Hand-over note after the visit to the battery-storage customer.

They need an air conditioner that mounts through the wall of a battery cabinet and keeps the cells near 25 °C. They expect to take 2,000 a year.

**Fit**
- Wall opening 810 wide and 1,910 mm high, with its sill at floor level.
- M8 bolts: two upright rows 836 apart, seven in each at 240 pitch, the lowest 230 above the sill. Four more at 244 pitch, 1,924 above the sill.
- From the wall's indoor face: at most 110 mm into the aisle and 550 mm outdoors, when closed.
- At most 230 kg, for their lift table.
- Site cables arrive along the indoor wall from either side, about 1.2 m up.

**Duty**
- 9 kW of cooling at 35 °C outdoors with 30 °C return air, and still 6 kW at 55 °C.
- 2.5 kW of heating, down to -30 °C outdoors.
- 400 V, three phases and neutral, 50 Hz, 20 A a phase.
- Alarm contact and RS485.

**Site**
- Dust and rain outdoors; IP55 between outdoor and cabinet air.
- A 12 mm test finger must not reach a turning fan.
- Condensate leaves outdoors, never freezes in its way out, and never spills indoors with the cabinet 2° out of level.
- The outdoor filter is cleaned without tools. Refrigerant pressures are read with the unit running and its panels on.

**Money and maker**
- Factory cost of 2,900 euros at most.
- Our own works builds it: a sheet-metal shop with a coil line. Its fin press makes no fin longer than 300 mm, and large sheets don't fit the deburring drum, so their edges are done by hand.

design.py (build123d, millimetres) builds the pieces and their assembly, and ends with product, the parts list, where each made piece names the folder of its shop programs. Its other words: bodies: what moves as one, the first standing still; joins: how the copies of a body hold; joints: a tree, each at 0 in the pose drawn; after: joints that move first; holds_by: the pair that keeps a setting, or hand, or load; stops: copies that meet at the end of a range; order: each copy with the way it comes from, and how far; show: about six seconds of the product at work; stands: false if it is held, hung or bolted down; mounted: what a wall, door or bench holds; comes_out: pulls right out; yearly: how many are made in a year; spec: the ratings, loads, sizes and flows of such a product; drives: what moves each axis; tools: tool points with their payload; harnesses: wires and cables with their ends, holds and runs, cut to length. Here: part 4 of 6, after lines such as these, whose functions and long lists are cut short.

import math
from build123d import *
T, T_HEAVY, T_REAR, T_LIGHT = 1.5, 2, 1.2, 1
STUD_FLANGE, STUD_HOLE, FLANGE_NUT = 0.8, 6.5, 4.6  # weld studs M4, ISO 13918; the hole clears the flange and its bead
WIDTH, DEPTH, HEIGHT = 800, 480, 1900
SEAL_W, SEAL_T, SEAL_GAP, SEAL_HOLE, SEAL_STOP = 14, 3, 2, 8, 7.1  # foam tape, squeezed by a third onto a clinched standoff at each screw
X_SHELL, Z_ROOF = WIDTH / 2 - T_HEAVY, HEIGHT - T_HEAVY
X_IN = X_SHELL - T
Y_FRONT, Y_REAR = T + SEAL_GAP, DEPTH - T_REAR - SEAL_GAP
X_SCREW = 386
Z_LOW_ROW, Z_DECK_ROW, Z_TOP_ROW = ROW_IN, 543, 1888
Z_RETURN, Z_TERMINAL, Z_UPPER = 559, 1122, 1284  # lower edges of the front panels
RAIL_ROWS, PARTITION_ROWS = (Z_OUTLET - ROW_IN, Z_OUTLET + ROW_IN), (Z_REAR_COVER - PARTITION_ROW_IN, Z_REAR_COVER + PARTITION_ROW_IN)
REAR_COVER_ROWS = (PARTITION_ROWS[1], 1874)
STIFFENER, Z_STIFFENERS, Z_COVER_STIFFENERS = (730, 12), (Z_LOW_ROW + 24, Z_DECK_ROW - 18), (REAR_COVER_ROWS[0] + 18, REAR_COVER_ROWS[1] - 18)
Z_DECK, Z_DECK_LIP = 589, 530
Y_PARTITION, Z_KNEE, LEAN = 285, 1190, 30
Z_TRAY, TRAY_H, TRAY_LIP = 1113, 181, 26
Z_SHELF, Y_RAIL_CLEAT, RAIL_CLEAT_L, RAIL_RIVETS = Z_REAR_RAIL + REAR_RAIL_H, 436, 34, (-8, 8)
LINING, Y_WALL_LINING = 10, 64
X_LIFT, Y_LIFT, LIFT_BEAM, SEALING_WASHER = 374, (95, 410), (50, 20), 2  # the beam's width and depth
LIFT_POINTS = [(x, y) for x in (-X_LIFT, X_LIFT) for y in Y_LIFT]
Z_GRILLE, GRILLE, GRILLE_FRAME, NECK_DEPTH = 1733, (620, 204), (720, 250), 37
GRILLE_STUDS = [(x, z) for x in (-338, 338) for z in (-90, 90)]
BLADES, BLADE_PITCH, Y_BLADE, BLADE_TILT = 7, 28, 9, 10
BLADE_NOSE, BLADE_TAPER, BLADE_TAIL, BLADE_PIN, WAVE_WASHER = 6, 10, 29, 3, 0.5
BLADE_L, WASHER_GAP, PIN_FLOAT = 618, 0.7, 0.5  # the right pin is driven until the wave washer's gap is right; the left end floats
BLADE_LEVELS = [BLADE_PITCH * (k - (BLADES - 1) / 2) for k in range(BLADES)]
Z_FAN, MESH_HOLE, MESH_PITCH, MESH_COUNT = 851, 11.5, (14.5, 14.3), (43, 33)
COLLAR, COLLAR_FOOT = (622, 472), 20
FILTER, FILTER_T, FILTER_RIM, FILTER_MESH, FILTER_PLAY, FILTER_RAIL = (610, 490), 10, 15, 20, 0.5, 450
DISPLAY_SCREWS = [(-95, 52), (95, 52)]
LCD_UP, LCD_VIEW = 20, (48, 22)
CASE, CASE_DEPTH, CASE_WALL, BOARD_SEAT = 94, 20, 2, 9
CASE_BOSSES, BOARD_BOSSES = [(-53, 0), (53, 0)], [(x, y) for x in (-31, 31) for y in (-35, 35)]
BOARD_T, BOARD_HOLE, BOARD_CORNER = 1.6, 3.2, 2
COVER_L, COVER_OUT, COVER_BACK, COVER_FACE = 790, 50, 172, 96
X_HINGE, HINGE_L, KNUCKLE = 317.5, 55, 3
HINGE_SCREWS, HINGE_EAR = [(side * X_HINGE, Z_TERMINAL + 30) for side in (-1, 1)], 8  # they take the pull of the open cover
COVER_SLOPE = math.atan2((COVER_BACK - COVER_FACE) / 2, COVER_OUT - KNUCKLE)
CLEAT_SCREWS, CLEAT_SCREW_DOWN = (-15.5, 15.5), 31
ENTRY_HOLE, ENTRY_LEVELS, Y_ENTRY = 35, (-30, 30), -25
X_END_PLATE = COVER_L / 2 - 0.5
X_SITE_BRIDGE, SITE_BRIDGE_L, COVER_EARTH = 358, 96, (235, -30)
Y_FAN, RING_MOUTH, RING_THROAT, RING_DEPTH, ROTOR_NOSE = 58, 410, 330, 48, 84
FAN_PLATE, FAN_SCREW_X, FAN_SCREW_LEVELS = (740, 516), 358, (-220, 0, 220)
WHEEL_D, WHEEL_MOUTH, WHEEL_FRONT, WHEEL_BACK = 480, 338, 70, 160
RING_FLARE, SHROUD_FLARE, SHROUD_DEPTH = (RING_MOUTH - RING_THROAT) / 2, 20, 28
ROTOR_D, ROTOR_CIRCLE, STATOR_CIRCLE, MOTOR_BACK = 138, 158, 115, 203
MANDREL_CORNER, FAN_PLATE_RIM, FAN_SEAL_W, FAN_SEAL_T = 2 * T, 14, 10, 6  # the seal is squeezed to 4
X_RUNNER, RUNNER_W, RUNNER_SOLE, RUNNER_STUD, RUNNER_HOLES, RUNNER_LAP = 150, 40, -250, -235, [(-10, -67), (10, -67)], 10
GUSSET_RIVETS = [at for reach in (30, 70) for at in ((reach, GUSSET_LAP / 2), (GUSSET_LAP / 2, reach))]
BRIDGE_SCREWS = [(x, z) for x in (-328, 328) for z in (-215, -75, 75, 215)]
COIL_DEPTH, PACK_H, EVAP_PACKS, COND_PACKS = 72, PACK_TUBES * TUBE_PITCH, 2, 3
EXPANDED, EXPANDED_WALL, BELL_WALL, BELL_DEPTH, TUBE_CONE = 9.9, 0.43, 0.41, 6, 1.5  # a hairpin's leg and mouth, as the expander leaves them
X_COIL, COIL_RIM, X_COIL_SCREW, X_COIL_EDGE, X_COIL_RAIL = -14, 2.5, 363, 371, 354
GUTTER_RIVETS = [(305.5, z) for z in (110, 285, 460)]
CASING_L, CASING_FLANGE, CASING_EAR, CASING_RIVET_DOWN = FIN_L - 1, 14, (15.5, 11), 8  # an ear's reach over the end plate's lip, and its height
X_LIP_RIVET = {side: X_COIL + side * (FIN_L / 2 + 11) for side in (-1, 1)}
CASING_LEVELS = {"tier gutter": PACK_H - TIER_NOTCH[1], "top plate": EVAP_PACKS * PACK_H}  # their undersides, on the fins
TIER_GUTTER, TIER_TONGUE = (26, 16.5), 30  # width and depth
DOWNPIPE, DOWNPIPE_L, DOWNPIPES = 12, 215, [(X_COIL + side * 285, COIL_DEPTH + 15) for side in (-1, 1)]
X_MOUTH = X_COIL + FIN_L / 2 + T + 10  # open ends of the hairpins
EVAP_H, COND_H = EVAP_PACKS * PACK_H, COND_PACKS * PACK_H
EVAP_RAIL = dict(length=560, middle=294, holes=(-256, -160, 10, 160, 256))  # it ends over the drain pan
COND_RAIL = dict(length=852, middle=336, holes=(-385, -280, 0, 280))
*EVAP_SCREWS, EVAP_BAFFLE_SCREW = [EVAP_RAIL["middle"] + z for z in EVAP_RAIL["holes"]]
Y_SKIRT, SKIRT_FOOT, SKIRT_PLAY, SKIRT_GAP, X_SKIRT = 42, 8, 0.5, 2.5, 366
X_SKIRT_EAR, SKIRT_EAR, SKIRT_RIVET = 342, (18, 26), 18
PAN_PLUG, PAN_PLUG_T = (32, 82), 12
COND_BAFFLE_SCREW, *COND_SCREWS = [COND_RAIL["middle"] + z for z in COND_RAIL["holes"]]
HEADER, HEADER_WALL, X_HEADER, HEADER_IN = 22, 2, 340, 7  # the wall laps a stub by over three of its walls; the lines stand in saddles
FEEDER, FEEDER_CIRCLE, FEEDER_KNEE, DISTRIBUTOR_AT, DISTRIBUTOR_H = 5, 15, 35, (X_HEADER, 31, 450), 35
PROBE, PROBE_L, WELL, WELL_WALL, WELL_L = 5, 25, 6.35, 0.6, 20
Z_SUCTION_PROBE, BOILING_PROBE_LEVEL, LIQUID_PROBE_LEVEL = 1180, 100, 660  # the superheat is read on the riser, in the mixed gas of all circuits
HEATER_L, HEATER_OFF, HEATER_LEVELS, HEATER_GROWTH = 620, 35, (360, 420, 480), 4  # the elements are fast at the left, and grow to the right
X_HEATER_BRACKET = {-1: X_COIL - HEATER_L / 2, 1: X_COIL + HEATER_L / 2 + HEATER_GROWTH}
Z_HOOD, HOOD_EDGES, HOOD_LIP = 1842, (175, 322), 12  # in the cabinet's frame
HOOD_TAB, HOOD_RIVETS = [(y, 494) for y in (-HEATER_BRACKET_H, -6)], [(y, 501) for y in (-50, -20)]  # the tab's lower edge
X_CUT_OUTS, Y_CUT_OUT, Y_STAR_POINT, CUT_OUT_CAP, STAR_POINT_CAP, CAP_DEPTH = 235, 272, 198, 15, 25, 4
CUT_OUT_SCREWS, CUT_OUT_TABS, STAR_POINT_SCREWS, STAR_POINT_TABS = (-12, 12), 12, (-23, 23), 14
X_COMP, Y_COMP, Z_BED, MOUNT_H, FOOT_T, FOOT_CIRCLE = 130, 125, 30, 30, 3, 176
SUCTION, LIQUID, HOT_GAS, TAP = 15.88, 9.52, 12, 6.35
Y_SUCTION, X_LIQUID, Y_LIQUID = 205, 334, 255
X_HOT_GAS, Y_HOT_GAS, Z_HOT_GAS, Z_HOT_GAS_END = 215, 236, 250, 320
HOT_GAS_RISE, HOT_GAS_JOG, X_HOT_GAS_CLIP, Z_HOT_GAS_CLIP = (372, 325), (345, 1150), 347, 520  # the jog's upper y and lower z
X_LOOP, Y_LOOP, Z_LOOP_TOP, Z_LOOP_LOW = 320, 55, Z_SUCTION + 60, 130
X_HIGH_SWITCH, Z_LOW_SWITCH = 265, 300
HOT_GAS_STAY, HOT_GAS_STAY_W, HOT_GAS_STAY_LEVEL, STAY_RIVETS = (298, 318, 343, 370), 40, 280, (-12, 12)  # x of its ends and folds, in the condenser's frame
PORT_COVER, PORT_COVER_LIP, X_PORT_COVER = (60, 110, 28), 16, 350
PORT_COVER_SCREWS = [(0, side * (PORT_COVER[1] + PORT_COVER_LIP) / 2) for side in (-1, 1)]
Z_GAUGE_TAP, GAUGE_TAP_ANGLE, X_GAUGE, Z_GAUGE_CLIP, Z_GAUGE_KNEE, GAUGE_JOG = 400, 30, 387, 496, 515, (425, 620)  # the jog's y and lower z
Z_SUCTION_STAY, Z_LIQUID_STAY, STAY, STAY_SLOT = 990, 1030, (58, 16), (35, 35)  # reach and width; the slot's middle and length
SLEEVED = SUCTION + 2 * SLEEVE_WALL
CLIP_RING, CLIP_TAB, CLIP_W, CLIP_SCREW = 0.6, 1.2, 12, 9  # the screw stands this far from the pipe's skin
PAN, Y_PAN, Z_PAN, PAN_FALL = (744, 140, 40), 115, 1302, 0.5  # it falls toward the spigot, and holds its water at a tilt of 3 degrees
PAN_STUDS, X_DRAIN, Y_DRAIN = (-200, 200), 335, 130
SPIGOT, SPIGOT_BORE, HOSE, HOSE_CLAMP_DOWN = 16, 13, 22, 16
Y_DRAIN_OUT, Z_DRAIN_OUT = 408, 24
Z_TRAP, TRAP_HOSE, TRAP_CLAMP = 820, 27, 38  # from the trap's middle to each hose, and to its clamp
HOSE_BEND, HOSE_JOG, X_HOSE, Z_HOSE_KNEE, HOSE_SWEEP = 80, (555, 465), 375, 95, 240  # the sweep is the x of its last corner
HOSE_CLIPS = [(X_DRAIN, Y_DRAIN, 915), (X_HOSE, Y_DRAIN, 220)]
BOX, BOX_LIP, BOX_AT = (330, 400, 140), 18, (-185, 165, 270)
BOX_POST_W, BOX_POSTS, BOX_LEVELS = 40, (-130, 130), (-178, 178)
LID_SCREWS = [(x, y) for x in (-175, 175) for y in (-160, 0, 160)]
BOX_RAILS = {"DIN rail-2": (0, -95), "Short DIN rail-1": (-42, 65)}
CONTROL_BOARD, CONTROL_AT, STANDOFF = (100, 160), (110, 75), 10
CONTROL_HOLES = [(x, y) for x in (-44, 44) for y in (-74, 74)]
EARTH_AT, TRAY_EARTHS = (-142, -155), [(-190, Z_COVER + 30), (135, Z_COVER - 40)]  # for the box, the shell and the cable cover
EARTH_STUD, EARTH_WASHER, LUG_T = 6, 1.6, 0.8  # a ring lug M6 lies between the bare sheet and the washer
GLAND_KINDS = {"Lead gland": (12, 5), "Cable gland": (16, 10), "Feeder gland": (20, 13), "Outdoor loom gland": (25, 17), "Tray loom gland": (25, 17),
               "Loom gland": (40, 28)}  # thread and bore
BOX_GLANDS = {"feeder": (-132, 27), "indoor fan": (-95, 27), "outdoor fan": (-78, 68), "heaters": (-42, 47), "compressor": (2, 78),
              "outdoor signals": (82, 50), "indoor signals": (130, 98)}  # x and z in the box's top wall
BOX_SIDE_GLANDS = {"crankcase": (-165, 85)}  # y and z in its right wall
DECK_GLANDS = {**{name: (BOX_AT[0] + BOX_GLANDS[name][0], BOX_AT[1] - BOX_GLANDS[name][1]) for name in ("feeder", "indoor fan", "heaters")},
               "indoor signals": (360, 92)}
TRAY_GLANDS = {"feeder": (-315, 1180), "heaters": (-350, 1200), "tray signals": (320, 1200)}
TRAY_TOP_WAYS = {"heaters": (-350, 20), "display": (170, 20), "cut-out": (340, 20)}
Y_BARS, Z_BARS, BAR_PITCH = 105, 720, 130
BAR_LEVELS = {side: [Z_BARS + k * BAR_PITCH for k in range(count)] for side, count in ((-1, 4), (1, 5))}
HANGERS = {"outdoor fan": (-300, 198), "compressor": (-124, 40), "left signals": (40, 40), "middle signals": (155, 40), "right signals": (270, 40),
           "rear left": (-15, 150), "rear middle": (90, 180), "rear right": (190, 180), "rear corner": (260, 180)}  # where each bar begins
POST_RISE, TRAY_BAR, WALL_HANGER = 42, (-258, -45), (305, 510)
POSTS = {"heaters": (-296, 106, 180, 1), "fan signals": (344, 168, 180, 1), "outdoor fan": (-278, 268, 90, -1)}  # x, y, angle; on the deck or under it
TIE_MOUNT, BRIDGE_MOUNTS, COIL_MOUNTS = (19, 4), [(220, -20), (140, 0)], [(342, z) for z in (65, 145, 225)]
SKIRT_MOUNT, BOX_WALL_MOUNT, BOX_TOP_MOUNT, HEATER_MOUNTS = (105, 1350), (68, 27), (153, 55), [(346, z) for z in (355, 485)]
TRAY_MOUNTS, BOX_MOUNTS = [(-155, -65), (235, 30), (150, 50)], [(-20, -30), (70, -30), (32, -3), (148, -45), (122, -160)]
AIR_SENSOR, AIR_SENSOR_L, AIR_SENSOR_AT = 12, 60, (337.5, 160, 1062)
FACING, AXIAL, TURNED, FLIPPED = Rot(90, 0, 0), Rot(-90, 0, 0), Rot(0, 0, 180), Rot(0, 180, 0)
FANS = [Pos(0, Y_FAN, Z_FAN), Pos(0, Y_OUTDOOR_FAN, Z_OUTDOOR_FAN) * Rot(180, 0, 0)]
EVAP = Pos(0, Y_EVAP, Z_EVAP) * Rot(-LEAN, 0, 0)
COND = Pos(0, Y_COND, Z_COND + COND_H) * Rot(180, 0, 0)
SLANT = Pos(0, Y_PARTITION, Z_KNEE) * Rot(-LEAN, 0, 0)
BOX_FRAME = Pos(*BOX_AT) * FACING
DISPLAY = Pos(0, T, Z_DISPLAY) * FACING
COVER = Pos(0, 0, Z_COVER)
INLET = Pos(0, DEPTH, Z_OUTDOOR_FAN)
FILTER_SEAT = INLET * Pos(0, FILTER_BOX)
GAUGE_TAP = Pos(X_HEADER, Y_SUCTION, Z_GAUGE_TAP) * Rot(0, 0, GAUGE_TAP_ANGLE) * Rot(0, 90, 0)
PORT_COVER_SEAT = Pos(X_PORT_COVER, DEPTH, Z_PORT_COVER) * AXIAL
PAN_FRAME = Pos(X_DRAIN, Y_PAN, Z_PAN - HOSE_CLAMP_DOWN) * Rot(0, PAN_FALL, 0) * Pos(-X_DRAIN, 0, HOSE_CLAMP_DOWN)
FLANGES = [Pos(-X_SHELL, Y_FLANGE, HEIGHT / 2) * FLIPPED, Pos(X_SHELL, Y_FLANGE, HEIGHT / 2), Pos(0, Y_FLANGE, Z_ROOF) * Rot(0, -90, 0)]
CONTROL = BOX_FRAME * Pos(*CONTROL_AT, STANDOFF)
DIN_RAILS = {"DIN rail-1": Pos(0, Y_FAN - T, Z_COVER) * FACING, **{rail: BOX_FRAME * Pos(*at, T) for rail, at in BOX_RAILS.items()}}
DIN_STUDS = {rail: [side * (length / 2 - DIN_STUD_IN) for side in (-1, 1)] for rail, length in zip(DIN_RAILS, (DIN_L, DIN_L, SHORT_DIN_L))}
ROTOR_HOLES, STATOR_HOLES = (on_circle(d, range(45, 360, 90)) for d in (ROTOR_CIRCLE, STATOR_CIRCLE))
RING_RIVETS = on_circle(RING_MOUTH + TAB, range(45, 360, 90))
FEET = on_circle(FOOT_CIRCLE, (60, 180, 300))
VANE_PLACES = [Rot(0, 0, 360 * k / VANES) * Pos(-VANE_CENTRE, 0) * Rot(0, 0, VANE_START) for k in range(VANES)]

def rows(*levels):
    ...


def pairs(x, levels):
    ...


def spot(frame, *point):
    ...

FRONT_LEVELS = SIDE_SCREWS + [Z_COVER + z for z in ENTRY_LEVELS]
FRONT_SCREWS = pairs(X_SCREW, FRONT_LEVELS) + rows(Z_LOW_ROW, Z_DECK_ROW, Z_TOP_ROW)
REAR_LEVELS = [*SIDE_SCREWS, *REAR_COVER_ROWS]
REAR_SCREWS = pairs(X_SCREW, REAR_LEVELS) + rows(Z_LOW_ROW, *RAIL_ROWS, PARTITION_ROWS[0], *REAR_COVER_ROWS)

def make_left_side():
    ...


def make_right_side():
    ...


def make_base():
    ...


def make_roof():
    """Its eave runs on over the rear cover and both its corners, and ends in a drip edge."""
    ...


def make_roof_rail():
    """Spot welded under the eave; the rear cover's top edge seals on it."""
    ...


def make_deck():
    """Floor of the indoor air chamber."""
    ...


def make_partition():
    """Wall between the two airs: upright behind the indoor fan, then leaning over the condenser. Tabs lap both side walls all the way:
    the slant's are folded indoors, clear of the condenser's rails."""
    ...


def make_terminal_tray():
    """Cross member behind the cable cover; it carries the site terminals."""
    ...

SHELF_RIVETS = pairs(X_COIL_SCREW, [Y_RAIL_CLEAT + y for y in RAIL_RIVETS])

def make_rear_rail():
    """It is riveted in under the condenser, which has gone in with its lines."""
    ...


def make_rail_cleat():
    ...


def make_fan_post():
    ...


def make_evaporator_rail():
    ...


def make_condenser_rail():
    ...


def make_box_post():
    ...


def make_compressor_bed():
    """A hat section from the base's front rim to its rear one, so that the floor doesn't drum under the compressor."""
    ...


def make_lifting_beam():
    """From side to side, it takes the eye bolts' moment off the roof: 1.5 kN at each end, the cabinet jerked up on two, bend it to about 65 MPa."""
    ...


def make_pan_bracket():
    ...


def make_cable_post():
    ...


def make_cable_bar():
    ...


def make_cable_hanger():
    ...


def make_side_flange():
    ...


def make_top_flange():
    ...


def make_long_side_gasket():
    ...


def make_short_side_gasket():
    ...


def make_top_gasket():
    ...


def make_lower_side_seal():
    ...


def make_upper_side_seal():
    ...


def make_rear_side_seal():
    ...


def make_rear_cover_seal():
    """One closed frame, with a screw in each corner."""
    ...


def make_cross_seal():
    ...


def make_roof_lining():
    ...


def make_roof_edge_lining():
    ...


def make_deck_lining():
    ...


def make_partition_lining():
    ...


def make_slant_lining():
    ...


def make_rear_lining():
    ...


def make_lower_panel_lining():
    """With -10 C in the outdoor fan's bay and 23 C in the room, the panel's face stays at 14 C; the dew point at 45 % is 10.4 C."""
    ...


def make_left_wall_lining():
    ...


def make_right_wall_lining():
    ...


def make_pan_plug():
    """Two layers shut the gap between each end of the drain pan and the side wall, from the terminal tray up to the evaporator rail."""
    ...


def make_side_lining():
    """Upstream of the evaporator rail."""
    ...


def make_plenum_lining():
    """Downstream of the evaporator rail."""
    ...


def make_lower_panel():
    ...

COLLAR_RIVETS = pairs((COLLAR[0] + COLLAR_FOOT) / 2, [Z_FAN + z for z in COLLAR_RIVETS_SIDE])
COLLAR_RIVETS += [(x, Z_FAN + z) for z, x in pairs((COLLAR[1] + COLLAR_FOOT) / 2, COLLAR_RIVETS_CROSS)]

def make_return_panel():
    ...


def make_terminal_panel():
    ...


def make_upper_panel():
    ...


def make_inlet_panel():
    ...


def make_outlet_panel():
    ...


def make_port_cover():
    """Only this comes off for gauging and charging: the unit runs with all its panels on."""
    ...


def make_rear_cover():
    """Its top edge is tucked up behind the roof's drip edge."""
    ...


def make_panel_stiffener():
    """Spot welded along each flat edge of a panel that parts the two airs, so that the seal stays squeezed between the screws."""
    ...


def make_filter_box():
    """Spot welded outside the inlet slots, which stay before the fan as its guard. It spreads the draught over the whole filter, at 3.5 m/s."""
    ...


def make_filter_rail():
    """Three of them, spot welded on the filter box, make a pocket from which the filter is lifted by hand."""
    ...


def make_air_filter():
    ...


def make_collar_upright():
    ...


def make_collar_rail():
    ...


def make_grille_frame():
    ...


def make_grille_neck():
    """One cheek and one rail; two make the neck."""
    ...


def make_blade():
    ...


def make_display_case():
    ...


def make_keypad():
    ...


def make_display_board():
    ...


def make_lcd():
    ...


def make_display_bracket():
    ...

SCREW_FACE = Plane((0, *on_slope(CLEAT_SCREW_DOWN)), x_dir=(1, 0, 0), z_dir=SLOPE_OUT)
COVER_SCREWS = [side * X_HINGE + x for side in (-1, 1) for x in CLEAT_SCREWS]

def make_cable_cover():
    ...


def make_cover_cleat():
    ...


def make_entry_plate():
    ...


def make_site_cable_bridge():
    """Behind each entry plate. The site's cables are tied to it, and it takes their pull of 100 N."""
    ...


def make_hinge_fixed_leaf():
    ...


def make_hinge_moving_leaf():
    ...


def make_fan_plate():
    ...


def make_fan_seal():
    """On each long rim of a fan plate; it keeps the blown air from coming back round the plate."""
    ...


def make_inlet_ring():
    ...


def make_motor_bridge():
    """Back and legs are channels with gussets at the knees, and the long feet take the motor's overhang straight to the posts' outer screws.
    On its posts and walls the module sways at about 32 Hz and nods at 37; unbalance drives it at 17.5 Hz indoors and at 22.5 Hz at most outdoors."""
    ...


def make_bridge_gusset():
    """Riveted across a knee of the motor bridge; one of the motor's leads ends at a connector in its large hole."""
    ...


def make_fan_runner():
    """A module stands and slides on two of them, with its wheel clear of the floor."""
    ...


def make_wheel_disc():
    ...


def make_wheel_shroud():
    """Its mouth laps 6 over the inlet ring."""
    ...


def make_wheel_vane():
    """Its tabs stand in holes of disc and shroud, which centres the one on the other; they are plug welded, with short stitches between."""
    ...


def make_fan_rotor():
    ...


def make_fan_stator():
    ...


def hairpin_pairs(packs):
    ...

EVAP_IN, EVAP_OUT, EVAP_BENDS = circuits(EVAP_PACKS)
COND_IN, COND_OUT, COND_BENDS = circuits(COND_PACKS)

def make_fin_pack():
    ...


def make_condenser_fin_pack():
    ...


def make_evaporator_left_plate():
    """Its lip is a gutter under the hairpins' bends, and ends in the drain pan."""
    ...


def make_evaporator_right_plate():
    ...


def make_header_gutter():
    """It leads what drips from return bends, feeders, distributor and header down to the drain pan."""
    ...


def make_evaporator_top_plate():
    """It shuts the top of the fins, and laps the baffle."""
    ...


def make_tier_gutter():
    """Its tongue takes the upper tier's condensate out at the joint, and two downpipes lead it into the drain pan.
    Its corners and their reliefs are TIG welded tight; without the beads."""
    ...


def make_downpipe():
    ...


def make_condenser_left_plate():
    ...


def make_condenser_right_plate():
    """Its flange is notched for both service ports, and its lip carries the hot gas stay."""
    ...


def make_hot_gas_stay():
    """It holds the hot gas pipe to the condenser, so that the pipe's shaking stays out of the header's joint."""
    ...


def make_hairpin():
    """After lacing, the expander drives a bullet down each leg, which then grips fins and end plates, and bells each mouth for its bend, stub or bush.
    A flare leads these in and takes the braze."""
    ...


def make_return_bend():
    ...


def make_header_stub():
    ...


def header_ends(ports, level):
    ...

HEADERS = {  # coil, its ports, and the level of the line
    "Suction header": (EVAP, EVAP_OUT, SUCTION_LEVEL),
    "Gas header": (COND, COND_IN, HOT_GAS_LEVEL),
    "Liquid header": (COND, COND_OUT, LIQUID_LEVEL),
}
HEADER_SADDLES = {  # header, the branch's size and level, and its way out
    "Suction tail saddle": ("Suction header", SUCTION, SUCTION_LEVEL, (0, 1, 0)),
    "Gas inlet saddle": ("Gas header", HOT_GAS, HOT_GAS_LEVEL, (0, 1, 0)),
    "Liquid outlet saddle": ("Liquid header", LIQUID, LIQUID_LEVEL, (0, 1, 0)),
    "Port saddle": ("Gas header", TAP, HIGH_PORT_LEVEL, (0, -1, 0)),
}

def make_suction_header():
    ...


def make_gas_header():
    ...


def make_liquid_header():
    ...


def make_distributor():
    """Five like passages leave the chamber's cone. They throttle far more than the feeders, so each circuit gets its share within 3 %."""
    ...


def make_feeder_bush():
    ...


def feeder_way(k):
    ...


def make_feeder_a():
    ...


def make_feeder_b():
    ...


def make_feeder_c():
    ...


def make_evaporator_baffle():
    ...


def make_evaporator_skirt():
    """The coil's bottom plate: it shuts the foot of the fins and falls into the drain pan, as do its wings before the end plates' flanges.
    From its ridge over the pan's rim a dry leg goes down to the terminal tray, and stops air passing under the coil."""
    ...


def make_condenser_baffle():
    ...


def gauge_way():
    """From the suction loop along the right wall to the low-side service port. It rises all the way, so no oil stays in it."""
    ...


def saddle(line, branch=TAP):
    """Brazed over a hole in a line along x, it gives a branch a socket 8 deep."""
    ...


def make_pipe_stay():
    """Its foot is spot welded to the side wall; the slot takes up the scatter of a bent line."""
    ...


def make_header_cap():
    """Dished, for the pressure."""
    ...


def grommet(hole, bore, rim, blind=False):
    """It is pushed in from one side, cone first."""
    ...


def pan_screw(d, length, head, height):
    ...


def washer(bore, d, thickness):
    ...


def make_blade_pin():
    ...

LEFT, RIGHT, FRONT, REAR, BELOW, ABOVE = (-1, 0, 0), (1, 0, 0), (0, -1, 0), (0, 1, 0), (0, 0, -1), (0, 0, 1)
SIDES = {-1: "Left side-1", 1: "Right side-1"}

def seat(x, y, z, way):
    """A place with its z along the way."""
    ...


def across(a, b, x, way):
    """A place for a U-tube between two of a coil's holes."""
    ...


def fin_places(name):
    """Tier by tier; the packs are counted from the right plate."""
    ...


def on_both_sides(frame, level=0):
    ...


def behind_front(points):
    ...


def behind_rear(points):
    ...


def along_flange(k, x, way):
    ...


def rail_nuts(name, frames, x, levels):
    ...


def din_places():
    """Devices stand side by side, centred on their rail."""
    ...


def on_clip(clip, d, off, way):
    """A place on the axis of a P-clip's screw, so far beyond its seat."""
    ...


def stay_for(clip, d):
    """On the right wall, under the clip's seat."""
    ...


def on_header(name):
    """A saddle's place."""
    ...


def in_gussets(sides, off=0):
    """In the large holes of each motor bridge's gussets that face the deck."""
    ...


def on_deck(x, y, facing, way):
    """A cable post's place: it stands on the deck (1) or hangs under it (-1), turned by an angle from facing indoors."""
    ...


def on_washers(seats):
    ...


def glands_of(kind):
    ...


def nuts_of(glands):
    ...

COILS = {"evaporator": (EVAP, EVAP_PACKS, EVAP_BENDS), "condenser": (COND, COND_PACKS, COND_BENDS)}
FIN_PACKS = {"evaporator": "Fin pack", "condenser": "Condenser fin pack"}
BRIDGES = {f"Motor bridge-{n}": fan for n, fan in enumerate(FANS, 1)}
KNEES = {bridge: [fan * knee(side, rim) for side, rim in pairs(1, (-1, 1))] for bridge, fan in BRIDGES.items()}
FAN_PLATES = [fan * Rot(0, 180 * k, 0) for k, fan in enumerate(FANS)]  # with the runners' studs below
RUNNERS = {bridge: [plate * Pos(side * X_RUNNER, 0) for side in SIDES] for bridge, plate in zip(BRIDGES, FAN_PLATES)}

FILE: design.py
FAN_SEATS = {  # for the screws of plate, bridge and wheel
    **{f"fan {n}": [fan * seat(x, 0, z, FRONT) for x, z in pairs(FAN_SCREW_X, FAN_SCREW_LEVELS)] for n, fan in enumerate(FANS, 1)},
    **{f"bridge {n}": [fan * seat(x, 0, z, FRONT) for x, z in BRIDGE_SCREWS] for n, fan in enumerate(FANS, 1)},
    **{f"wheel {n}": [fan * AXIAL * seat(x, y, WHEEL_BACK, BELOW) for x, y in ROTOR_HOLES] for n, fan in enumerate(FANS, 1)},
}
MOTOR_SEATS = {f"fan {n}": [fan * AXIAL * Pos(x, y, MOTOR_BACK + T_HEAVY) for x, y in STATOR_HOLES] for n, fan in enumerate(FANS, 1)}
BLADE_PLACES = [Pos(0, Y_BLADE, Z_GRILLE + z) * Rot(-BLADE_TILT, 0, 0) for z in BLADE_LEVELS]
GLANDS = {"box": {**{cable: BOX_FRAME * seat(x, BOX[1] / 2, z, REAR) for cable, (x, z) in BOX_GLANDS.items()},
                  **{cable: BOX_FRAME * seat(BOX[0] / 2, y, z, RIGHT) for cable, (y, z) in BOX_SIDE_GLANDS.items()}},
          "deck": {cable: Pos(x, y, Z_DECK) for cable, (x, y) in DECK_GLANDS.items()},
          "tray": {cable: seat(x, Y_FAN, z, REAR) for cable, (x, z) in TRAY_GLANDS.items()},
          "tray top": {cable: Pos(x, y, Z_TRAY + TRAY_H) for cable, (x, y) in TRAY_TOP_WAYS.items()}}
EARTH_STUDS = {"Electrical box-1": [BOX_FRAME * Pos(*EARTH_AT, T)], "Terminal tray-1": [Pos(0, Y_FAN - T) * FACING * Pos(*at) for at in TRAY_EARTHS]}
COVER_STUD = COVER * Pos(COVER_EARTH[0], T - COVER_OUT, COVER_EARTH[1]) * AXIAL
SENSOR = Pos(*AIR_SENSOR_AT)
CLIPS = {"Hot gas clip-1": (HOT_GAS, Pos(X_HOT_GAS_CLIP, Y_HOT_GAS, Z_HOT_GAS) * Rot(0, -90, 0)),
         "Hot gas clip-2": (HOT_GAS, Pos(*HOT_GAS_RISE, Z_HOT_GAS_CLIP) * TURNED), "Sensor clip-1": (AIR_SENSOR, SENSOR),
         "Liquid clip-1": (LIQUID, Pos(X_LIQUID, Y_LIQUID, Z_LIQUID_STAY)), "Suction clip-1": (SLEEVED, Pos(X_HEADER, Y_SUCTION, Z_SUCTION_STAY)),
         **{f"Hose clip-{n}": (HOSE, Pos(x, y, z) * Rot(0, 180 * (x == X_HOSE), 0)) for n, (x, y, z) in enumerate(HOSE_CLIPS, 1)},
         "Gauge clip-1": (TAP, Pos(*gauge_way()[1][:2], Z_GAUGE_CLIP) * FLIPPED)}
WALL_STAYS = [stay_for(clip, d) for d, clip in CLIPS.values()]
CLIPS["Hot gas clip-3"] = (HOT_GAS, Pos(*HOT_GAS_RISE, spot(COND, 0, 0, HOT_GAS_STAY_LEVEL).Z) * FLIPPED)
WELLS = {"Suction riser-1": Pos(X_HEADER, Y_SUCTION - (SUCTION + WELL) / 2, Z_SUCTION_PROBE),
         "Feeder E-1": EVAP * Pos(*feeder_way(4)[0][:2], BOILING_PROBE_LEVEL) * Pos((FEEDER + WELL) / 2, 0),
         "Liquid header-1": COND * seat(X_HEADER, COND_OUT[0][0] + (HEADER + WELL) / 2, LIQUID_PROBE_LEVEL, BELOW)}
LIPS = {name: [Pos(side * X_SCREW, Y_FRONT, 0), Pos(side * X_SCREW, Y_REAR, 0) * TURNED] for side, name in SIDES.items()}
MOUNTS = [Pos(X_COMP + x, Y_COMP + y, Z_BED) for x, y in FEET]
SPIGOTS = [PAN_FRAME * Pos(X_DRAIN, Y_DRAIN - Y_PAN, -T), Pos(X_SHELL, Y_DRAIN_OUT, Z_DRAIN_OUT) * Rot(0, 90, 0)]
HOSE_CLAMPS = [SPIGOTS[0] * Pos(0, 0, -HOSE_CLAMP_DOWN), *[Pos(X_DRAIN, Y_DRAIN, Z_TRAP + end * TRAP_CLAMP) for end in (1, -1)], SPIGOTS[1] * Pos(0, 0, -HOSE_CLAMP_DOWN)]
CUT_OUT, STAR_POINT = (Pos(X_CUT_OUTS, y, Z_HOOD) for y in (Y_CUT_OUT, Y_STAR_POINT))
HIGH_SADDLE, LOW_SADDLE = Pos(X_HIGH_SWITCH, Y_HOT_GAS, Z_HOT_GAS), Pos(X_LOOP, Y_LOOP, Z_LOW_SWITCH) * Rot(0, -90, 0)
HIGH_SWITCH, LOW_SWITCH = HIGH_SADDLE * Pos(0, 0, HOT_GAS / 2), LOW_SADDLE * Pos(0, 0, SUCTION / 2)

PLACES = {  # repeated pieces: for each, what it belongs to and its places there
    "Seal stop": {
        **{name: behind_front([(side * X_SCREW, z) for z in FRONT_LEVELS]) + behind_rear([(side * X_SCREW, z) for z in REAR_LEVELS]) for side, name in SIDES.items()},
        "Base-1": behind_front(rows(Z_LOW_ROW)) + behind_rear(rows(Z_LOW_ROW)),
        "Roof-1": behind_front(rows(Z_TOP_ROW)),
        "Roof rail-1": behind_rear(rows(REAR_COVER_ROWS[1])),
        "Deck-1": behind_front(rows(Z_DECK_ROW)),
        "Terminal tray-1": behind_front(HINGE_SCREWS),
        "Partition-1": behind_rear(rows(*PARTITION_ROWS)),
        "Rear rail-1": behind_rear(rows(*RAIL_ROWS)),
        "Electrical box-1": [BOX_FRAME * Pos(x, y, BOX[2] - T) for x, y in LID_SCREWS],
    },

    "Clinch nut M4": {
        **rail_nuts("Evaporator rail", [EVAP], X_COIL_SCREW, [*EVAP_SCREWS, EVAP_BAFFLE_SCREW]),
        **rail_nuts("Condenser rail", [COND], X_COIL_SCREW, [*COND_SCREWS, COND_BAFFLE_SCREW]),
        **{f"Cover cleat-{n}": [COVER * SCREW_FACE.location * seat(side * X_HINGE + x, 0, -2 * T, BELOW) for x in CLEAT_SCREWS] for n, side in ((1, -1), (2, 1))},
        "Display bracket-1": [DISPLAY * seat(x, y, -T, BELOW) for x, y in DISPLAY_SCREWS],
        "Outlet panel-1": [PORT_COVER_SEAT * seat(x, y, -T_REAR, BELOW) for x, y in PORT_COVER_SCREWS],
    },
    "Clinch nut M5": {
        **{name: along_flange(k, -T, LEFT) for k, name in enumerate([*SIDES.values(), "Roof-1"])},
        **rail_nuts("Fan post", FANS, FAN_SCREW_X, FAN_SCREW_LEVELS),
        **{f"Motor bridge-{n}": [fan * seat(x, T + T_HEAVY, z, REAR) for x, z in BRIDGE_SCREWS] for n, fan in enumerate(FANS, 1)},
        **{f"Box post-{n}": [BOX_FRAME * seat(x, y, -T, BELOW) for y in BOX_LEVELS] for n, x in enumerate(BOX_POSTS, 1)},
    },
    "Screw M4": {
        "front": [seat(x, 0, z, FRONT) for x, z in FRONT_SCREWS if not Z_TERMINAL < z < Z_UPPER],
        "terminal panel": [seat(x, -T, z, FRONT) for x, z in FRONT_SCREWS if Z_TERMINAL < z < Z_UPPER],
        "hinges": [seat(x, 0, z, FRONT) for x, z in HINGE_SCREWS],
        "rear": [seat(x, DEPTH, z, REAR) for x, z in REAR_SCREWS],
        "port cover": [PORT_COVER_SEAT * Pos(x, y, T_LIGHT) for x, y in PORT_COVER_SCREWS],
        "display": [DISPLAY * Pos(x, y, T) for x, y in DISPLAY_SCREWS],
        "evaporator": [EVAP * seat(x, 0, z, FRONT) for x, z in pairs(X_COIL_SCREW, EVAP_SCREWS[:2])],
        "heater bank": [EVAP * seat(x, -T, z, FRONT) for x, z in pairs(X_COIL_SCREW, EVAP_SCREWS[2:])],
        "condenser": [COND * seat(x, 0, z, FRONT) for x, z in pairs(X_COIL_SCREW, COND_SCREWS)],
        **{name: [coil * seat(x, 0, z, FRONT) for x, z in pairs(X_COIL_SCREW, [level])]
           for name, coil, level in (("Evaporator baffle-1", EVAP, EVAP_BAFFLE_SCREW), ("Condenser baffle-1", COND, COND_BAFFLE_SCREW))},
        "lid": [BOX_FRAME * Pos(x, y, BOX[2] + SEAL_GAP + T_HEAVY) for x, y in LID_SCREWS],
        **{name: [on_clip(clip, d, -CLIP_TAB, FRONT)] for name, (d, clip) in CLIPS.items()},
    },
    "Screw M5": {
        "flanges": [place for k in range(3) for place in along_flange(k, T_HEAVY, RIGHT)],
        **on_washers(FAN_SEATS),
        "box": [BOX_FRAME * Pos(x, y, T) for x in BOX_POSTS for y in BOX_LEVELS],
    },
    "Motor bolt": on_washers(MOTOR_SEATS),
    "Lock washer M5": FAN_SEATS,
    "Lock washer M6": MOTOR_SEATS,
    "Tapping screw": {
        "board": [DISPLAY * seat(x, y, -BOARD_SEAT - BOARD_T, BELOW) for x, y in BOARD_BOSSES],
        "case": [DISPLAY * seat(x, y, -CASE_DEPTH - T, BELOW) for x, y in CASE_BOSSES],
        "cut-outs": [switch * Pos(x, 0, 0.7) for switch, screws in ((CUT_OUT, CUT_OUT_SCREWS), (STAR_POINT, STAR_POINT_SCREWS)) for x in screws],
    },
    "Weld stud": {
        "Grille frame-1": [seat(x, 0, Z_GRILLE + z, REAR) for x, z in GRILLE_STUDS],
        "Drain pan-1": [PAN_FRAME * seat(x, 0, 0, BELOW) for x in PAN_STUDS],
        "Cable cover-1": [COVER_STUD],
        **{f"Fan plate-{n}": [runner * seat(0, T, RUNNER_STUD, REAR) for runner in runners] for n, runners in enumerate(RUNNERS.values(), 1)},
    },
    "Flange nut": {
        "grille": [seat(x, T, Z_GRILLE + z, REAR) for x, z in GRILLE_STUDS],
        "pan": [PAN_FRAME * seat(x, 0, -T, BELOW) for x in PAN_STUDS],
        "Cable cover-1": [COVER_STUD * Pos(0, 0, STUD_FLANGE + LUG_T)],
        **{bridge: [runner * seat(0, 2 * T, RUNNER_STUD, REAR) for runner in runners] for bridge, runners in RUNNERS.items()},
    },
    "Panel stiffener": {"Lower panel-1": [Pos(0, T, Z_STIFFENERS[0]), Pos(0, T, Z_STIFFENERS[1]) * FLIPPED]},
    "Cover stiffener": {"Rear cover-1": [Pos(0, DEPTH - T_REAR, z) * TURNED * Rot(0, a, 0) for z, a in zip(Z_COVER_STIFFENERS, (0, 180))]},
    "Filter rail": {"Filter box-1": [FILTER_SEAT * Rot(0, 90, 0) * Pos(FILTER[1] / 2, 0),
                                     *[FILTER_SEAT * Rot(0, a, 0) * Pos(FILTER[0] / 2 + FILTER_PLAY, 0) for a in (0, 180)]]},
    "Rail cleat": {name: [Pos(side * X_IN, Y_RAIL_CLEAT, Z_SHELF - T) * Rot(0, 0, 90 - 90 * side)] for side, name in SIDES.items()},
    "Clinch stud": {
        sheet: [DIN_RAILS[rail] * Pos(x, 0, -T) for rail in rails for x in DIN_STUDS[rail]]
        for sheet, rails in (("Terminal tray-1", ["DIN rail-1"]), ("Electrical box-1", BOX_RAILS))
    },
    "Nut M4": {
        **{rail: [place * Pos(x, 0, 1) for x in DIN_STUDS[rail]] for rail, place in DIN_RAILS.items()},
        **{name: [on_clip(clip, d, T_HEAVY if name == "Hot gas clip-3" else T, REAR)] for name, (d, clip) in CLIPS.items()},
    },
    "Blind rivet": {
        **{f"inlet {n}": [fan * seat(x, 0, z, FRONT) for x, z in RING_RIVETS] for n, fan in enumerate(FANS, 1)},
        "rear rail": [seat(x, y, Z_SHELF - 2 * T, BELOW) for x, y in SHELF_RIVETS],
        "hood": [EVAP * seat(x + side * T, *at, (side, 0, 0)) for side, x in X_HEATER_BRACKET.items() for at in HOOD_RIVETS],
    },
    "Short rivet": {
        "collar": [seat(x, 0, z, FRONT) for x, z in COLLAR_RIVETS],
        "gutter": [EVAP * seat(x, COIL_DEPTH + T_LIGHT, z, REAR) for x, z in GUTTER_RIVETS],
        "casing": [EVAP * seat(x, COIL_DEPTH + T_LIGHT, z - CASING_RIVET_DOWN, REAR) for z in CASING_LEVELS.values() for x in X_LIP_RIVET.values()],
        "skirt": [EVAP * seat(x, -T_LIGHT, z, FRONT) for x, z in pairs(X_SKIRT_EAR, [SKIRT_RIVET])],
    },
    "Weld nut M8": {"Compressor bed-1": [mount * seat(0, 0, -T_HEAVY, BELOW) for mount in MOUNTS]},
    "Nut M8": {"compressor": [mount * Pos(0, 0, MOUNT_H + FOOT_T) for mount in MOUNTS]},
    "Lifting beam": {"Roof-1": [Pos(0, y, Z_ROOF - T) for y in Y_LIFT]},
    "Roof edge lining": {"Roof-1": [Pos(0, Y_LIFT[0], Z_ROOF - T) * TURNED, Pos(0, Y_LIFT[1], Z_ROOF - T)]},
    "Lifting nut": {f"Lifting beam-{n}": [seat(side * X_LIFT, y, Z_ROOF - T - T_HEAVY, BELOW) for side in SIDES] for n, y in enumerate(Y_LIFT, 1)},
    "Sealing washer": {"roof": [Pos(x, y, Z_ROOF) for x, y in LIFT_POINTS]},
    "Blanking bolt": {"roof": [Pos(x, y, Z_ROOF + SEALING_WASHER) for x, y in LIFT_POINTS]},
    "Heater nut": {"heaters": [EVAP * seat(X_HEATER_BRACKET[-1] - T, -HEATER_OFF, z, LEFT) for z in HEATER_LEVELS]},
    "Standoff": {"Electrical box-1": [CONTROL * Pos(x, y, -STANDOFF) for x, y in CONTROL_HOLES]},
    "Board screw": {"board": [CONTROL * Pos(x, y, BOARD_T) for x, y in CONTROL_HOLES]},
    **{name: {sheet: [stud * Pos(0, 0, z) for stud in studs] for sheet, studs in EARTH_STUDS.items()}
       for name, z in (("Earth stud", -T), ("Earth washer", LUG_T), ("Earth nut", LUG_T + EARTH_WASHER))},
    **{kind: glands_of(kind) for kind in GLAND_KINDS},
    **{f"{kind} nut": nuts_of(glands_of(kind)) for kind in GLAND_KINDS},
    "Grommet": {"Deck-1": [Pos(X_DRAIN, Y_DRAIN, Z_DECK)]},
    "Suction line grommet": {"Deck-1": [Pos(X_HEADER, Y_SUCTION, Z_DECK)]},
    "Liquid line grommet": {"Deck-1": [Pos(X_LIQUID, Y_LIQUID, Z_DECK)]},
    "Fan mains connector": in_gussets([-1]),
    "Fan socket": in_gussets([1]),
    "Fan socket nut": in_gussets(SIDES, T),
    "Bridge gusset": KNEES,
    "Fan runner": RUNNERS,
    "Gusset rivet": {
        **{bridge: [gusset * Pos(*at, T) for gusset in gussets for at in GUSSET_RIVETS] for bridge, gussets in KNEES.items()},
        **{f"runners {n}": [runner * seat(x, MOTOR_BACK + T_HEAVY + T, z, REAR) for runner in runners for x, z in RUNNER_HOLES]
           for n, runners in enumerate(RUNNERS.values(), 1)},
        "hot gas stay": [COND * seat(X_LIP_RIVET[1], COIL_DEPTH + T_HEAVY, HOT_GAS_STAY_LEVEL + z, REAR) for z in STAY_RIVETS],
    },
    "Fan seal": {f"Fan plate-{n}": [fan * Rot(0, a, 0) * Pos(0, -FAN_PLATE_RIM / 2, FAN_PLATE[1] / 2) for a in (0, 180)] for n, fan in enumerate(FANS, 1)},
    "Cable bar": {
        **{name: [Pos(side * X_IN, Y_BARS, z) * Rot(0, -90 * side, 0) for z in BAR_LEVELS[side]] for side, name in SIDES.items()},
        "Terminal tray-1": [DIN_RAILS["DIN rail-1"] * Pos(*TRAY_BAR)],
    },
    "Site cable bridge": {"Terminal panel-1": [COVER * FACING * Pos(side * X_SITE_BRIDGE, 0) for side in SIDES]},
    "Cable hanger": {
        "Deck-1": [Pos(x, y, Z_DECK - T) * Rot(0, 0, -90 * (cable == "outdoor fan")) * FLIPPED for cable, (x, y) in HANGERS.items()],
        "Left side-1": [Pos(-X_IN, *WALL_HANGER) * Rot(0, 90, 0)],
    },
    "Cable post": {"Deck-1": [on_deck(*post) for post in POSTS.values()]},
    "Tie mount": {
        **{bridge: [fan * seat(side * x, MOTOR_BACK, z, FRONT) for side in SIDES for x, z in BRIDGE_MOUNTS] for bridge, fan in BRIDGES.items()},
        "Evaporator skirt-1": [seat(SKIRT_MOUNT[0], Y_SKIRT, SKIRT_MOUNT[1], FRONT)],
        **{f"Evaporator {name} plate-1": [EVAP * seat(side * x, 0, z, FRONT) for x, z in COIL_MOUNTS] for side, name in ((-1, "left"), (1, "right"))},
        "Right heater bracket-1": [EVAP * seat(x, -T, z, FRONT) for x, z in HEATER_MOUNTS],
        "Terminal tray-1": [DIN_RAILS["DIN rail-1"] * Pos(x, y) for x, y in TRAY_MOUNTS],
        "Electrical box-1": [*[BOX_FRAME * Pos(x, y, T) for x, y in BOX_MOUNTS], BOX_FRAME * seat(T - BOX[0] / 2, *BOX_WALL_MOUNT, RIGHT),
                             BOX_FRAME * seat(BOX_TOP_MOUNT[0], BOX[1] / 2, BOX_TOP_MOUNT[1], REAR)],
    },
    "Pipe stay": {"Right side-1": WALL_STAYS},
    "Hot gas saddle": {"Hot gas pipe-1": [HIGH_SADDLE]},
    "Suction saddle": {"Suction loop-1": [LOW_SADDLE, GAUGE_TAP]},
    **{name: {f"{tube}-1": [on_header(name)]} for name, (tube, *_) in HEADER_SADDLES.items()},
    "Downpipe": {"Tier gutter-1": [EVAP * seat(x, y, CASING_LEVELS["tier gutter"] - TIER_GUTTER[1], BELOW) for x, y in DOWNPIPES]},
    "Pan plug": {name: [Pos(side * (X_IN - layer * PAN_PLUG_T), Y_WALL_LINING, Z_TRAY + TRAY_H) for layer in (0.5, 1.5)] for side, name in SIDES.items()},
    "Probe well": {tube: [well] for tube, well in WELLS.items()},
    "Coil probe": {f"Probe well-{n}": [well] for n, well in enumerate(WELLS.values(), 1)},
    "Entry grommet": {f"Entry plate-{n}": [COVER * seat(side * X_END_PLATE, Y_ENTRY, z, (side, 0, 0)) for z in ENTRY_LEVELS] for n, side in ((1, -1), (2, 1))},
    "Blade pin": {f"Blade-{n}": [blade * seat(-GRILLE[0] / 2 - T - PIN_FLOAT, 0, 0, LEFT), blade * seat(GRILLE[0] / 2 + T, 0, 0, RIGHT)]
                  for n, blade in enumerate(BLADE_PLACES, 1)},
    "Wave washer": {f"Blade-{n}": [blade * seat(GRILLE[0] / 2 - WASHER_GAP, 0, 0, RIGHT)] for n, blade in enumerate(BLADE_PLACES, 1)},
    "Wheel vane": {f"wheel {n}": [fan * AXIAL * Pos(0, 0, (WHEEL_FRONT + WHEEL_BACK) / 2) * vane for vane in VANE_PLACES] for n, fan in enumerate(FANS, 1)},
    **{pack: {name: fin_places(name)} for name, pack in FIN_PACKS.items()},
    "Hairpin": {name: [coil * across(a, b, X_MOUTH, LEFT) for a, b in hairpin_pairs(packs)] for name, (coil, packs, _) in COILS.items()},
    "Return bend": {name: [coil * across(a, b, X_MOUTH - BELL_DEPTH, RIGHT) for a, b in bends] for name, (coil, _, bends) in COILS.items()},
    "Header stub": {f"{name}-1": [coil * seat(X_HEADER - HEADER_IN, *port, LEFT) for port in ports] for name, (coil, ports, _) in HEADERS.items()},
    "Header cap": {f"{name}-1": [coil * seat(X_HEADER, ports[0][0], z, way) for z, way in zip(header_ends(ports, level), (ABOVE, BELOW))]
                   for name, (coil, ports, level) in HEADERS.items()},
    "Feeder bush": {"evaporator": [EVAP * seat(X_MOUTH, *port, RIGHT) for port in EVAP_IN[::-1]]},
    "Lower side seal": LIPS,
    "Upper side seal": {name: [front] for name, (front, _) in LIPS.items()},
    "Rear side seal": {name: [rear] for name, (_, rear) in LIPS.items()},
    "Rear cover seal": {"Roof rail-1": [Pos(0, Y_REAR, 0) * TURNED]},
    "Cross seal": {name: [Pos(0, Y_FRONT, z) for z in front] + [Pos(0, Y_REAR, z) * TURNED for z in rear] for name, front, rear in (
        ("Base-1", [Z_LOW_ROW], [Z_LOW_ROW]), ("Roof-1", [Z_TOP_ROW], []), ("Deck-1", [Z_DECK_ROW, Z_RETURN + 11], []),
        ("Terminal tray-1", [Z_TERMINAL + 1, Z_UPPER], []), ("Rear rail-1", [], RAIL_ROWS), ("Partition-1", [], PARTITION_ROWS[:1]))},
    **din_places(),
}


def placed(places, shape):
    return [place * shape for place in places]


def every(name, shape):
    return placed([place for places in PLACES[name].values() for place in places], shape)


if __name__ == "__main__":
    assembly = Compound(children=[
        make_left_side(),  # Left side-1
        make_right_side(),  # Right side-1
        make_base(),  # Base-1
        make_roof(),  # Roof-1
        make_roof_rail(),  # Roof rail-1
        make_deck(),  # Deck-1
        make_partition(),  # Partition-1
        make_terminal_tray(),  # Terminal tray-1
        make_rear_rail(),  # Rear rail-1
        *every("Rail cleat", make_rail_cleat()),  # Rail cleat
        *placed(on_both_sides(FANS[0]) + on_both_sides(FANS[1]), make_fan_post()),  # Fan post
        *placed(on_both_sides(EVAP, EVAP_RAIL["middle"]), make_evaporator_rail()),  # Evaporator rail
        *placed(on_both_sides(COND, COND_RAIL["middle"]), make_condenser_rail()),  # Condenser rail
        *placed([Pos(BOX_AT[0] + x, BOX_AT[1], 0) for x in BOX_POSTS], make_box_post()),  # Box post
        Pos(X_COMP, Y_COMP, Z_BED) * make_compressor_bed(),  # Compressor bed-1
        *placed([PAN_FRAME * Pos(x, Y_FAN - Y_PAN) for x in PAN_STUDS], make_pan_bracket()),  # Pan bracket
        *every("Lifting beam", make_lifting_beam()),  # Lifting beam
        *every("Pipe stay", make_pipe_stay()),  # Pipe stay
        *every("Cable bar", make_cable_bar()),  # Cable bar
        *every("Cable hanger", make_cable_hanger()),  # Cable hanger
        *every("Cable post", make_cable_post()),  # Cable post
        *placed(FLANGES[:2], make_side_flange()),  # Side flange
        FLANGES[2] * make_top_flange(),  # Top flange-1
        *placed(FLANGES[:2], make_long_side_gasket()),  # Long side gasket
        *placed(FLANGES[:2], make_short_side_gasket()),  # Short side gasket
        FLANGES[2] * make_top_gasket(),  # Top gasket-1
        *every("Lower side seal", make_lower_side_seal()),  # Lower side seal
        *every("Upper side seal", make_upper_side_seal()),  # Upper side seal
        *every("Rear side seal", make_rear_side_seal()),  # Rear side seal
        *every("Rear cover seal", make_rear_cover_seal()),  # Rear cover seal
        *every("Cross seal", make_cross_seal()),  # Cross seal
        *every("Seal stop", washer(4, SEAL_STOP, T + SEAL_GAP)),  # Seal stop
        Pos(0, 0, Z_ROOF - T) * make_roof_lining(),  # Roof lining-1
        *every("Roof edge lining", make_roof_edge_lining()),  # Roof edge lining
        Pos(0, 0, Z_DECK) * make_deck_lining(),  # Deck lining-1
        Pos(0, Y_PARTITION, 0) * make_partition_lining(),  # Partition lining-1
        SLANT * make_slant_lining(),  # Slant lining-1
        Pos(0, DEPTH - T_REAR, 0) * make_rear_lining(),  # Rear lining-1
        *placed([Pos(side * (X_IN - LINING / 2), 0, 0) for side in SIDES], make_side_lining()),  # Side lining
        *placed([Pos(side * (X_IN - LINING / 2), 0, 0) for side in SIDES], make_plenum_lining()),  # Plenum lining
        Pos(LINING / 2 - X_IN, 0, 0) * make_left_wall_lining(),  # Left wall lining-1
        Pos(X_IN - LINING / 2, 0, 0) * make_right_wall_lining(),  # Right wall lining-1
        Pos(0, T, 0) * TURNED * make_lower_panel_lining(),  # Lower panel lining-1
        *every("Pan plug", make_pan_plug()),  # Pan plug

        make_lower_panel(),  # Lower panel-1
        make_return_panel(),  # Return panel-1
        make_terminal_panel(),  # Terminal panel-1
        make_upper_panel(),  # Upper panel-1
        Pos(0, DEPTH, 0) * TURNED * make_inlet_panel(),  # Inlet panel-1
        Pos(0, DEPTH, 0) * TURNED * make_outlet_panel(),  # Outlet panel-1
        Pos(0, DEPTH, 0) * TURNED * make_rear_cover(),  # Rear cover-1
        PORT_COVER_SEAT * Pos(0, 0, PORT_COVER[2]) * FLIPPED * make_port_cover(),  # Port cover-1
        *every("Panel stiffener", make_panel_stiffener()),  # Panel stiffener
        *every("Cover stiffener", make_panel_stiffener()),  # Cover stiffener
        *every("Filter rail", make_filter_rail()),  # Filter rail
        INLET * AXIAL * make_filter_box(),  # Filter box-1
        FILTER_SEAT * make_air_filter(),  # Air filter-1
        *placed([Pos(0, T, Z_FAN) * Rot(0, a, 0) * Pos(COLLAR[0] / 2, 0, 0) for a in (0, 180)], make_collar_upright()),  # Collar upright
        *placed([Pos(0, T, Z_FAN) * Rot(0, a, 0) * Pos(COLLAR[1] / 2, 0, 0) for a in (90, 270)], make_collar_rail()),  # Collar rail
        Pos(0, 0, Z_GRILLE) * make_grille_frame(),  # Grille frame-1
        *placed([Pos(0, 0, Z_GRILLE), Pos(0, 0, Z_GRILLE) * FLIPPED], make_grille_neck()),  # Grille neck
        *placed([blade * Pos((GRILLE[0] - BLADE_L) / 2 - WASHER_GAP, 0) for blade in BLADE_PLACES], make_blade()),  # Blade
        *every("Blade pin", make_blade_pin()),  # Blade pin
        *every("Wave washer", washer(3.2, 7, WAVE_WASHER)),  # Wave washer
        DISPLAY * make_display_case(),  # Display case-1
        DISPLAY * make_keypad(),  # Keypad-1
        DISPLAY * Pos(0, 0, -BOARD_SEAT - BOARD_T) * make_display_board(),  # Display board-1
        DISPLAY * Pos(0, LCD_UP, -BOARD_SEAT) * make_lcd(),  # LCD-1
        DISPLAY * make_display_bracket(),  # Display bracket-1
        COVER * make_cable_cover(),  # Cable cover-1
        *placed([COVER * Pos(side * X_HINGE, 0, 0) for side in SIDES], make_cover_cleat()),  # Cover cleat
        *placed([COVER * Pos(-X_END_PLATE, 0, 0) * FLIPPED, COVER * Pos(X_END_PLATE, 0, 0)], make_entry_plate()),  # Entry plate
        *every("Site cable bridge", make_site_cable_bridge()),  # Site cable bridge
        *placed([Pos(side * X_HINGE, -KNUCKLE, Z_TERMINAL) for side in SIDES], make_hinge_fixed_leaf()),  # Hinge fixed leaf
        *placed([Pos(side * X_HINGE, -KNUCKLE, Z_TERMINAL) * Rot(90 - math.degrees(COVER_SLOPE), 0, 0) for side in SIDES], make_hinge_moving_leaf()),  # Hinge moving leaf
        *placed([COVER * SCREW_FACE.location * Pos(x, 0, 0) for x in COVER_SCREWS], pan_screw(4, 8, 8, 3.1)),  # Cover screw
        *every("Entry grommet", grommet(ENTRY_HOLE, 28, 43, blind=True)),  # Entry grommet

        *placed(FAN_PLATES, make_fan_plate()),  # Fan plate
        *every("Fan seal", make_fan_seal()),  # Fan seal
        *placed([fan * Pos(0, RING_DEPTH) * FACING for fan in FANS], make_inlet_ring()),  # Inlet ring
        *placed(FANS, make_motor_bridge()),  # Motor bridge

        *every("Bridge gusset", make_bridge_gusset()),  # Bridge gusset
        *every("Fan runner", make_fan_runner()),  # Fan runner
        *placed([fan * AXIAL for fan in FANS], make_fan_stator()),  # Fan motor stator
        *placed([fan * AXIAL for fan in FANS], make_fan_rotor()),  # Fan motor rotor
        *placed([fan * AXIAL * Pos(0, 0, WHEEL_BACK) for fan in FANS], make_wheel_disc()),  # Wheel disc
        *placed([fan * AXIAL * Pos(0, 0, WHEEL_FRONT - SHROUD_DEPTH) for fan in FANS], make_wheel_shroud()),  # Wheel shroud
        *every("Wheel vane", make_wheel_vane()),  # Wheel vane

        *every("Fin pack", make_fin_pack()),  # Fin pack
        *every("Condenser fin pack", make_condenser_fin_pack()),  # Condenser fin pack
        *every("Hairpin", make_hairpin()),  # Hairpin
        *every("Return bend", make_return_bend()),  # Return bend
        EVAP * make_evaporator_left_plate(),  # Evaporator left plate-1
        EVAP * make_evaporator_right_plate(),  # Evaporator right plate-1
        EVAP * make_header_gutter(),  # Header gutter-1
        EVAP * make_tier_gutter(),  # Tier gutter-1
        *every("Downpipe", make_downpipe()),  # Downpipe
        EVAP * make_evaporator_top_plate(),  # Evaporator top plate-1
        COND * make_condenser_left_plate(),  # Condenser left plate-1
        COND * make_condenser_right_plate(),  # Condenser right plate-1
        COND * Pos(0, 0, HOT_GAS_STAY_LEVEL) * make_hot_gas_stay(),  # Hot gas stay-1
        EVAP * Pos(0, 0, EVAP_H) * make_evaporator_baffle(),  # Evaporator baffle-1
        make_evaporator_skirt(),  # Evaporator skirt-1
        COND * FLIPPED * make_condenser_baffle(),  # Condenser baffle-1
        EVAP * Pos(X_HEADER, EVAP_OUT[0][0], 0) * make_suction_header(),  # Suction header-1
        COND * Pos(X_HEADER, COND_IN[0][0], 0) * make_gas_header(),  # Gas header-1
        COND * Pos(X_HEADER, COND_OUT[0][0], 0) * make_liquid_header(),  # Liquid header-1
        *every("Header stub", make_header_stub()),  # Header stub
        *every("Header cap", make_header_cap()),  # Header cap
        *every("Suction tail saddle", saddle(HEADER, SUCTION)),  # Suction tail saddle
        *every("Gas inlet saddle", saddle(HEADER, HOT_GAS)),  # Gas inlet saddle
        *every("Liquid outlet saddle", saddle(HEADER, LIQUID)),  # Liquid outlet saddle
        *every("Port saddle", saddle(HEADER)),  # Port saddle
        EVAP * Pos(*DISTRIBUTOR_AT) * make_distributor(),  # Distributor-1
        *every("Feeder bush", make_feeder_bush()),  # Feeder bush
        EVAP * make_feeder_a(),  # Feeder A-1
        EVAP * make_feeder_b(),  # Feeder B-1
        EVAP * make_feeder_c(),  # Feeder C-1
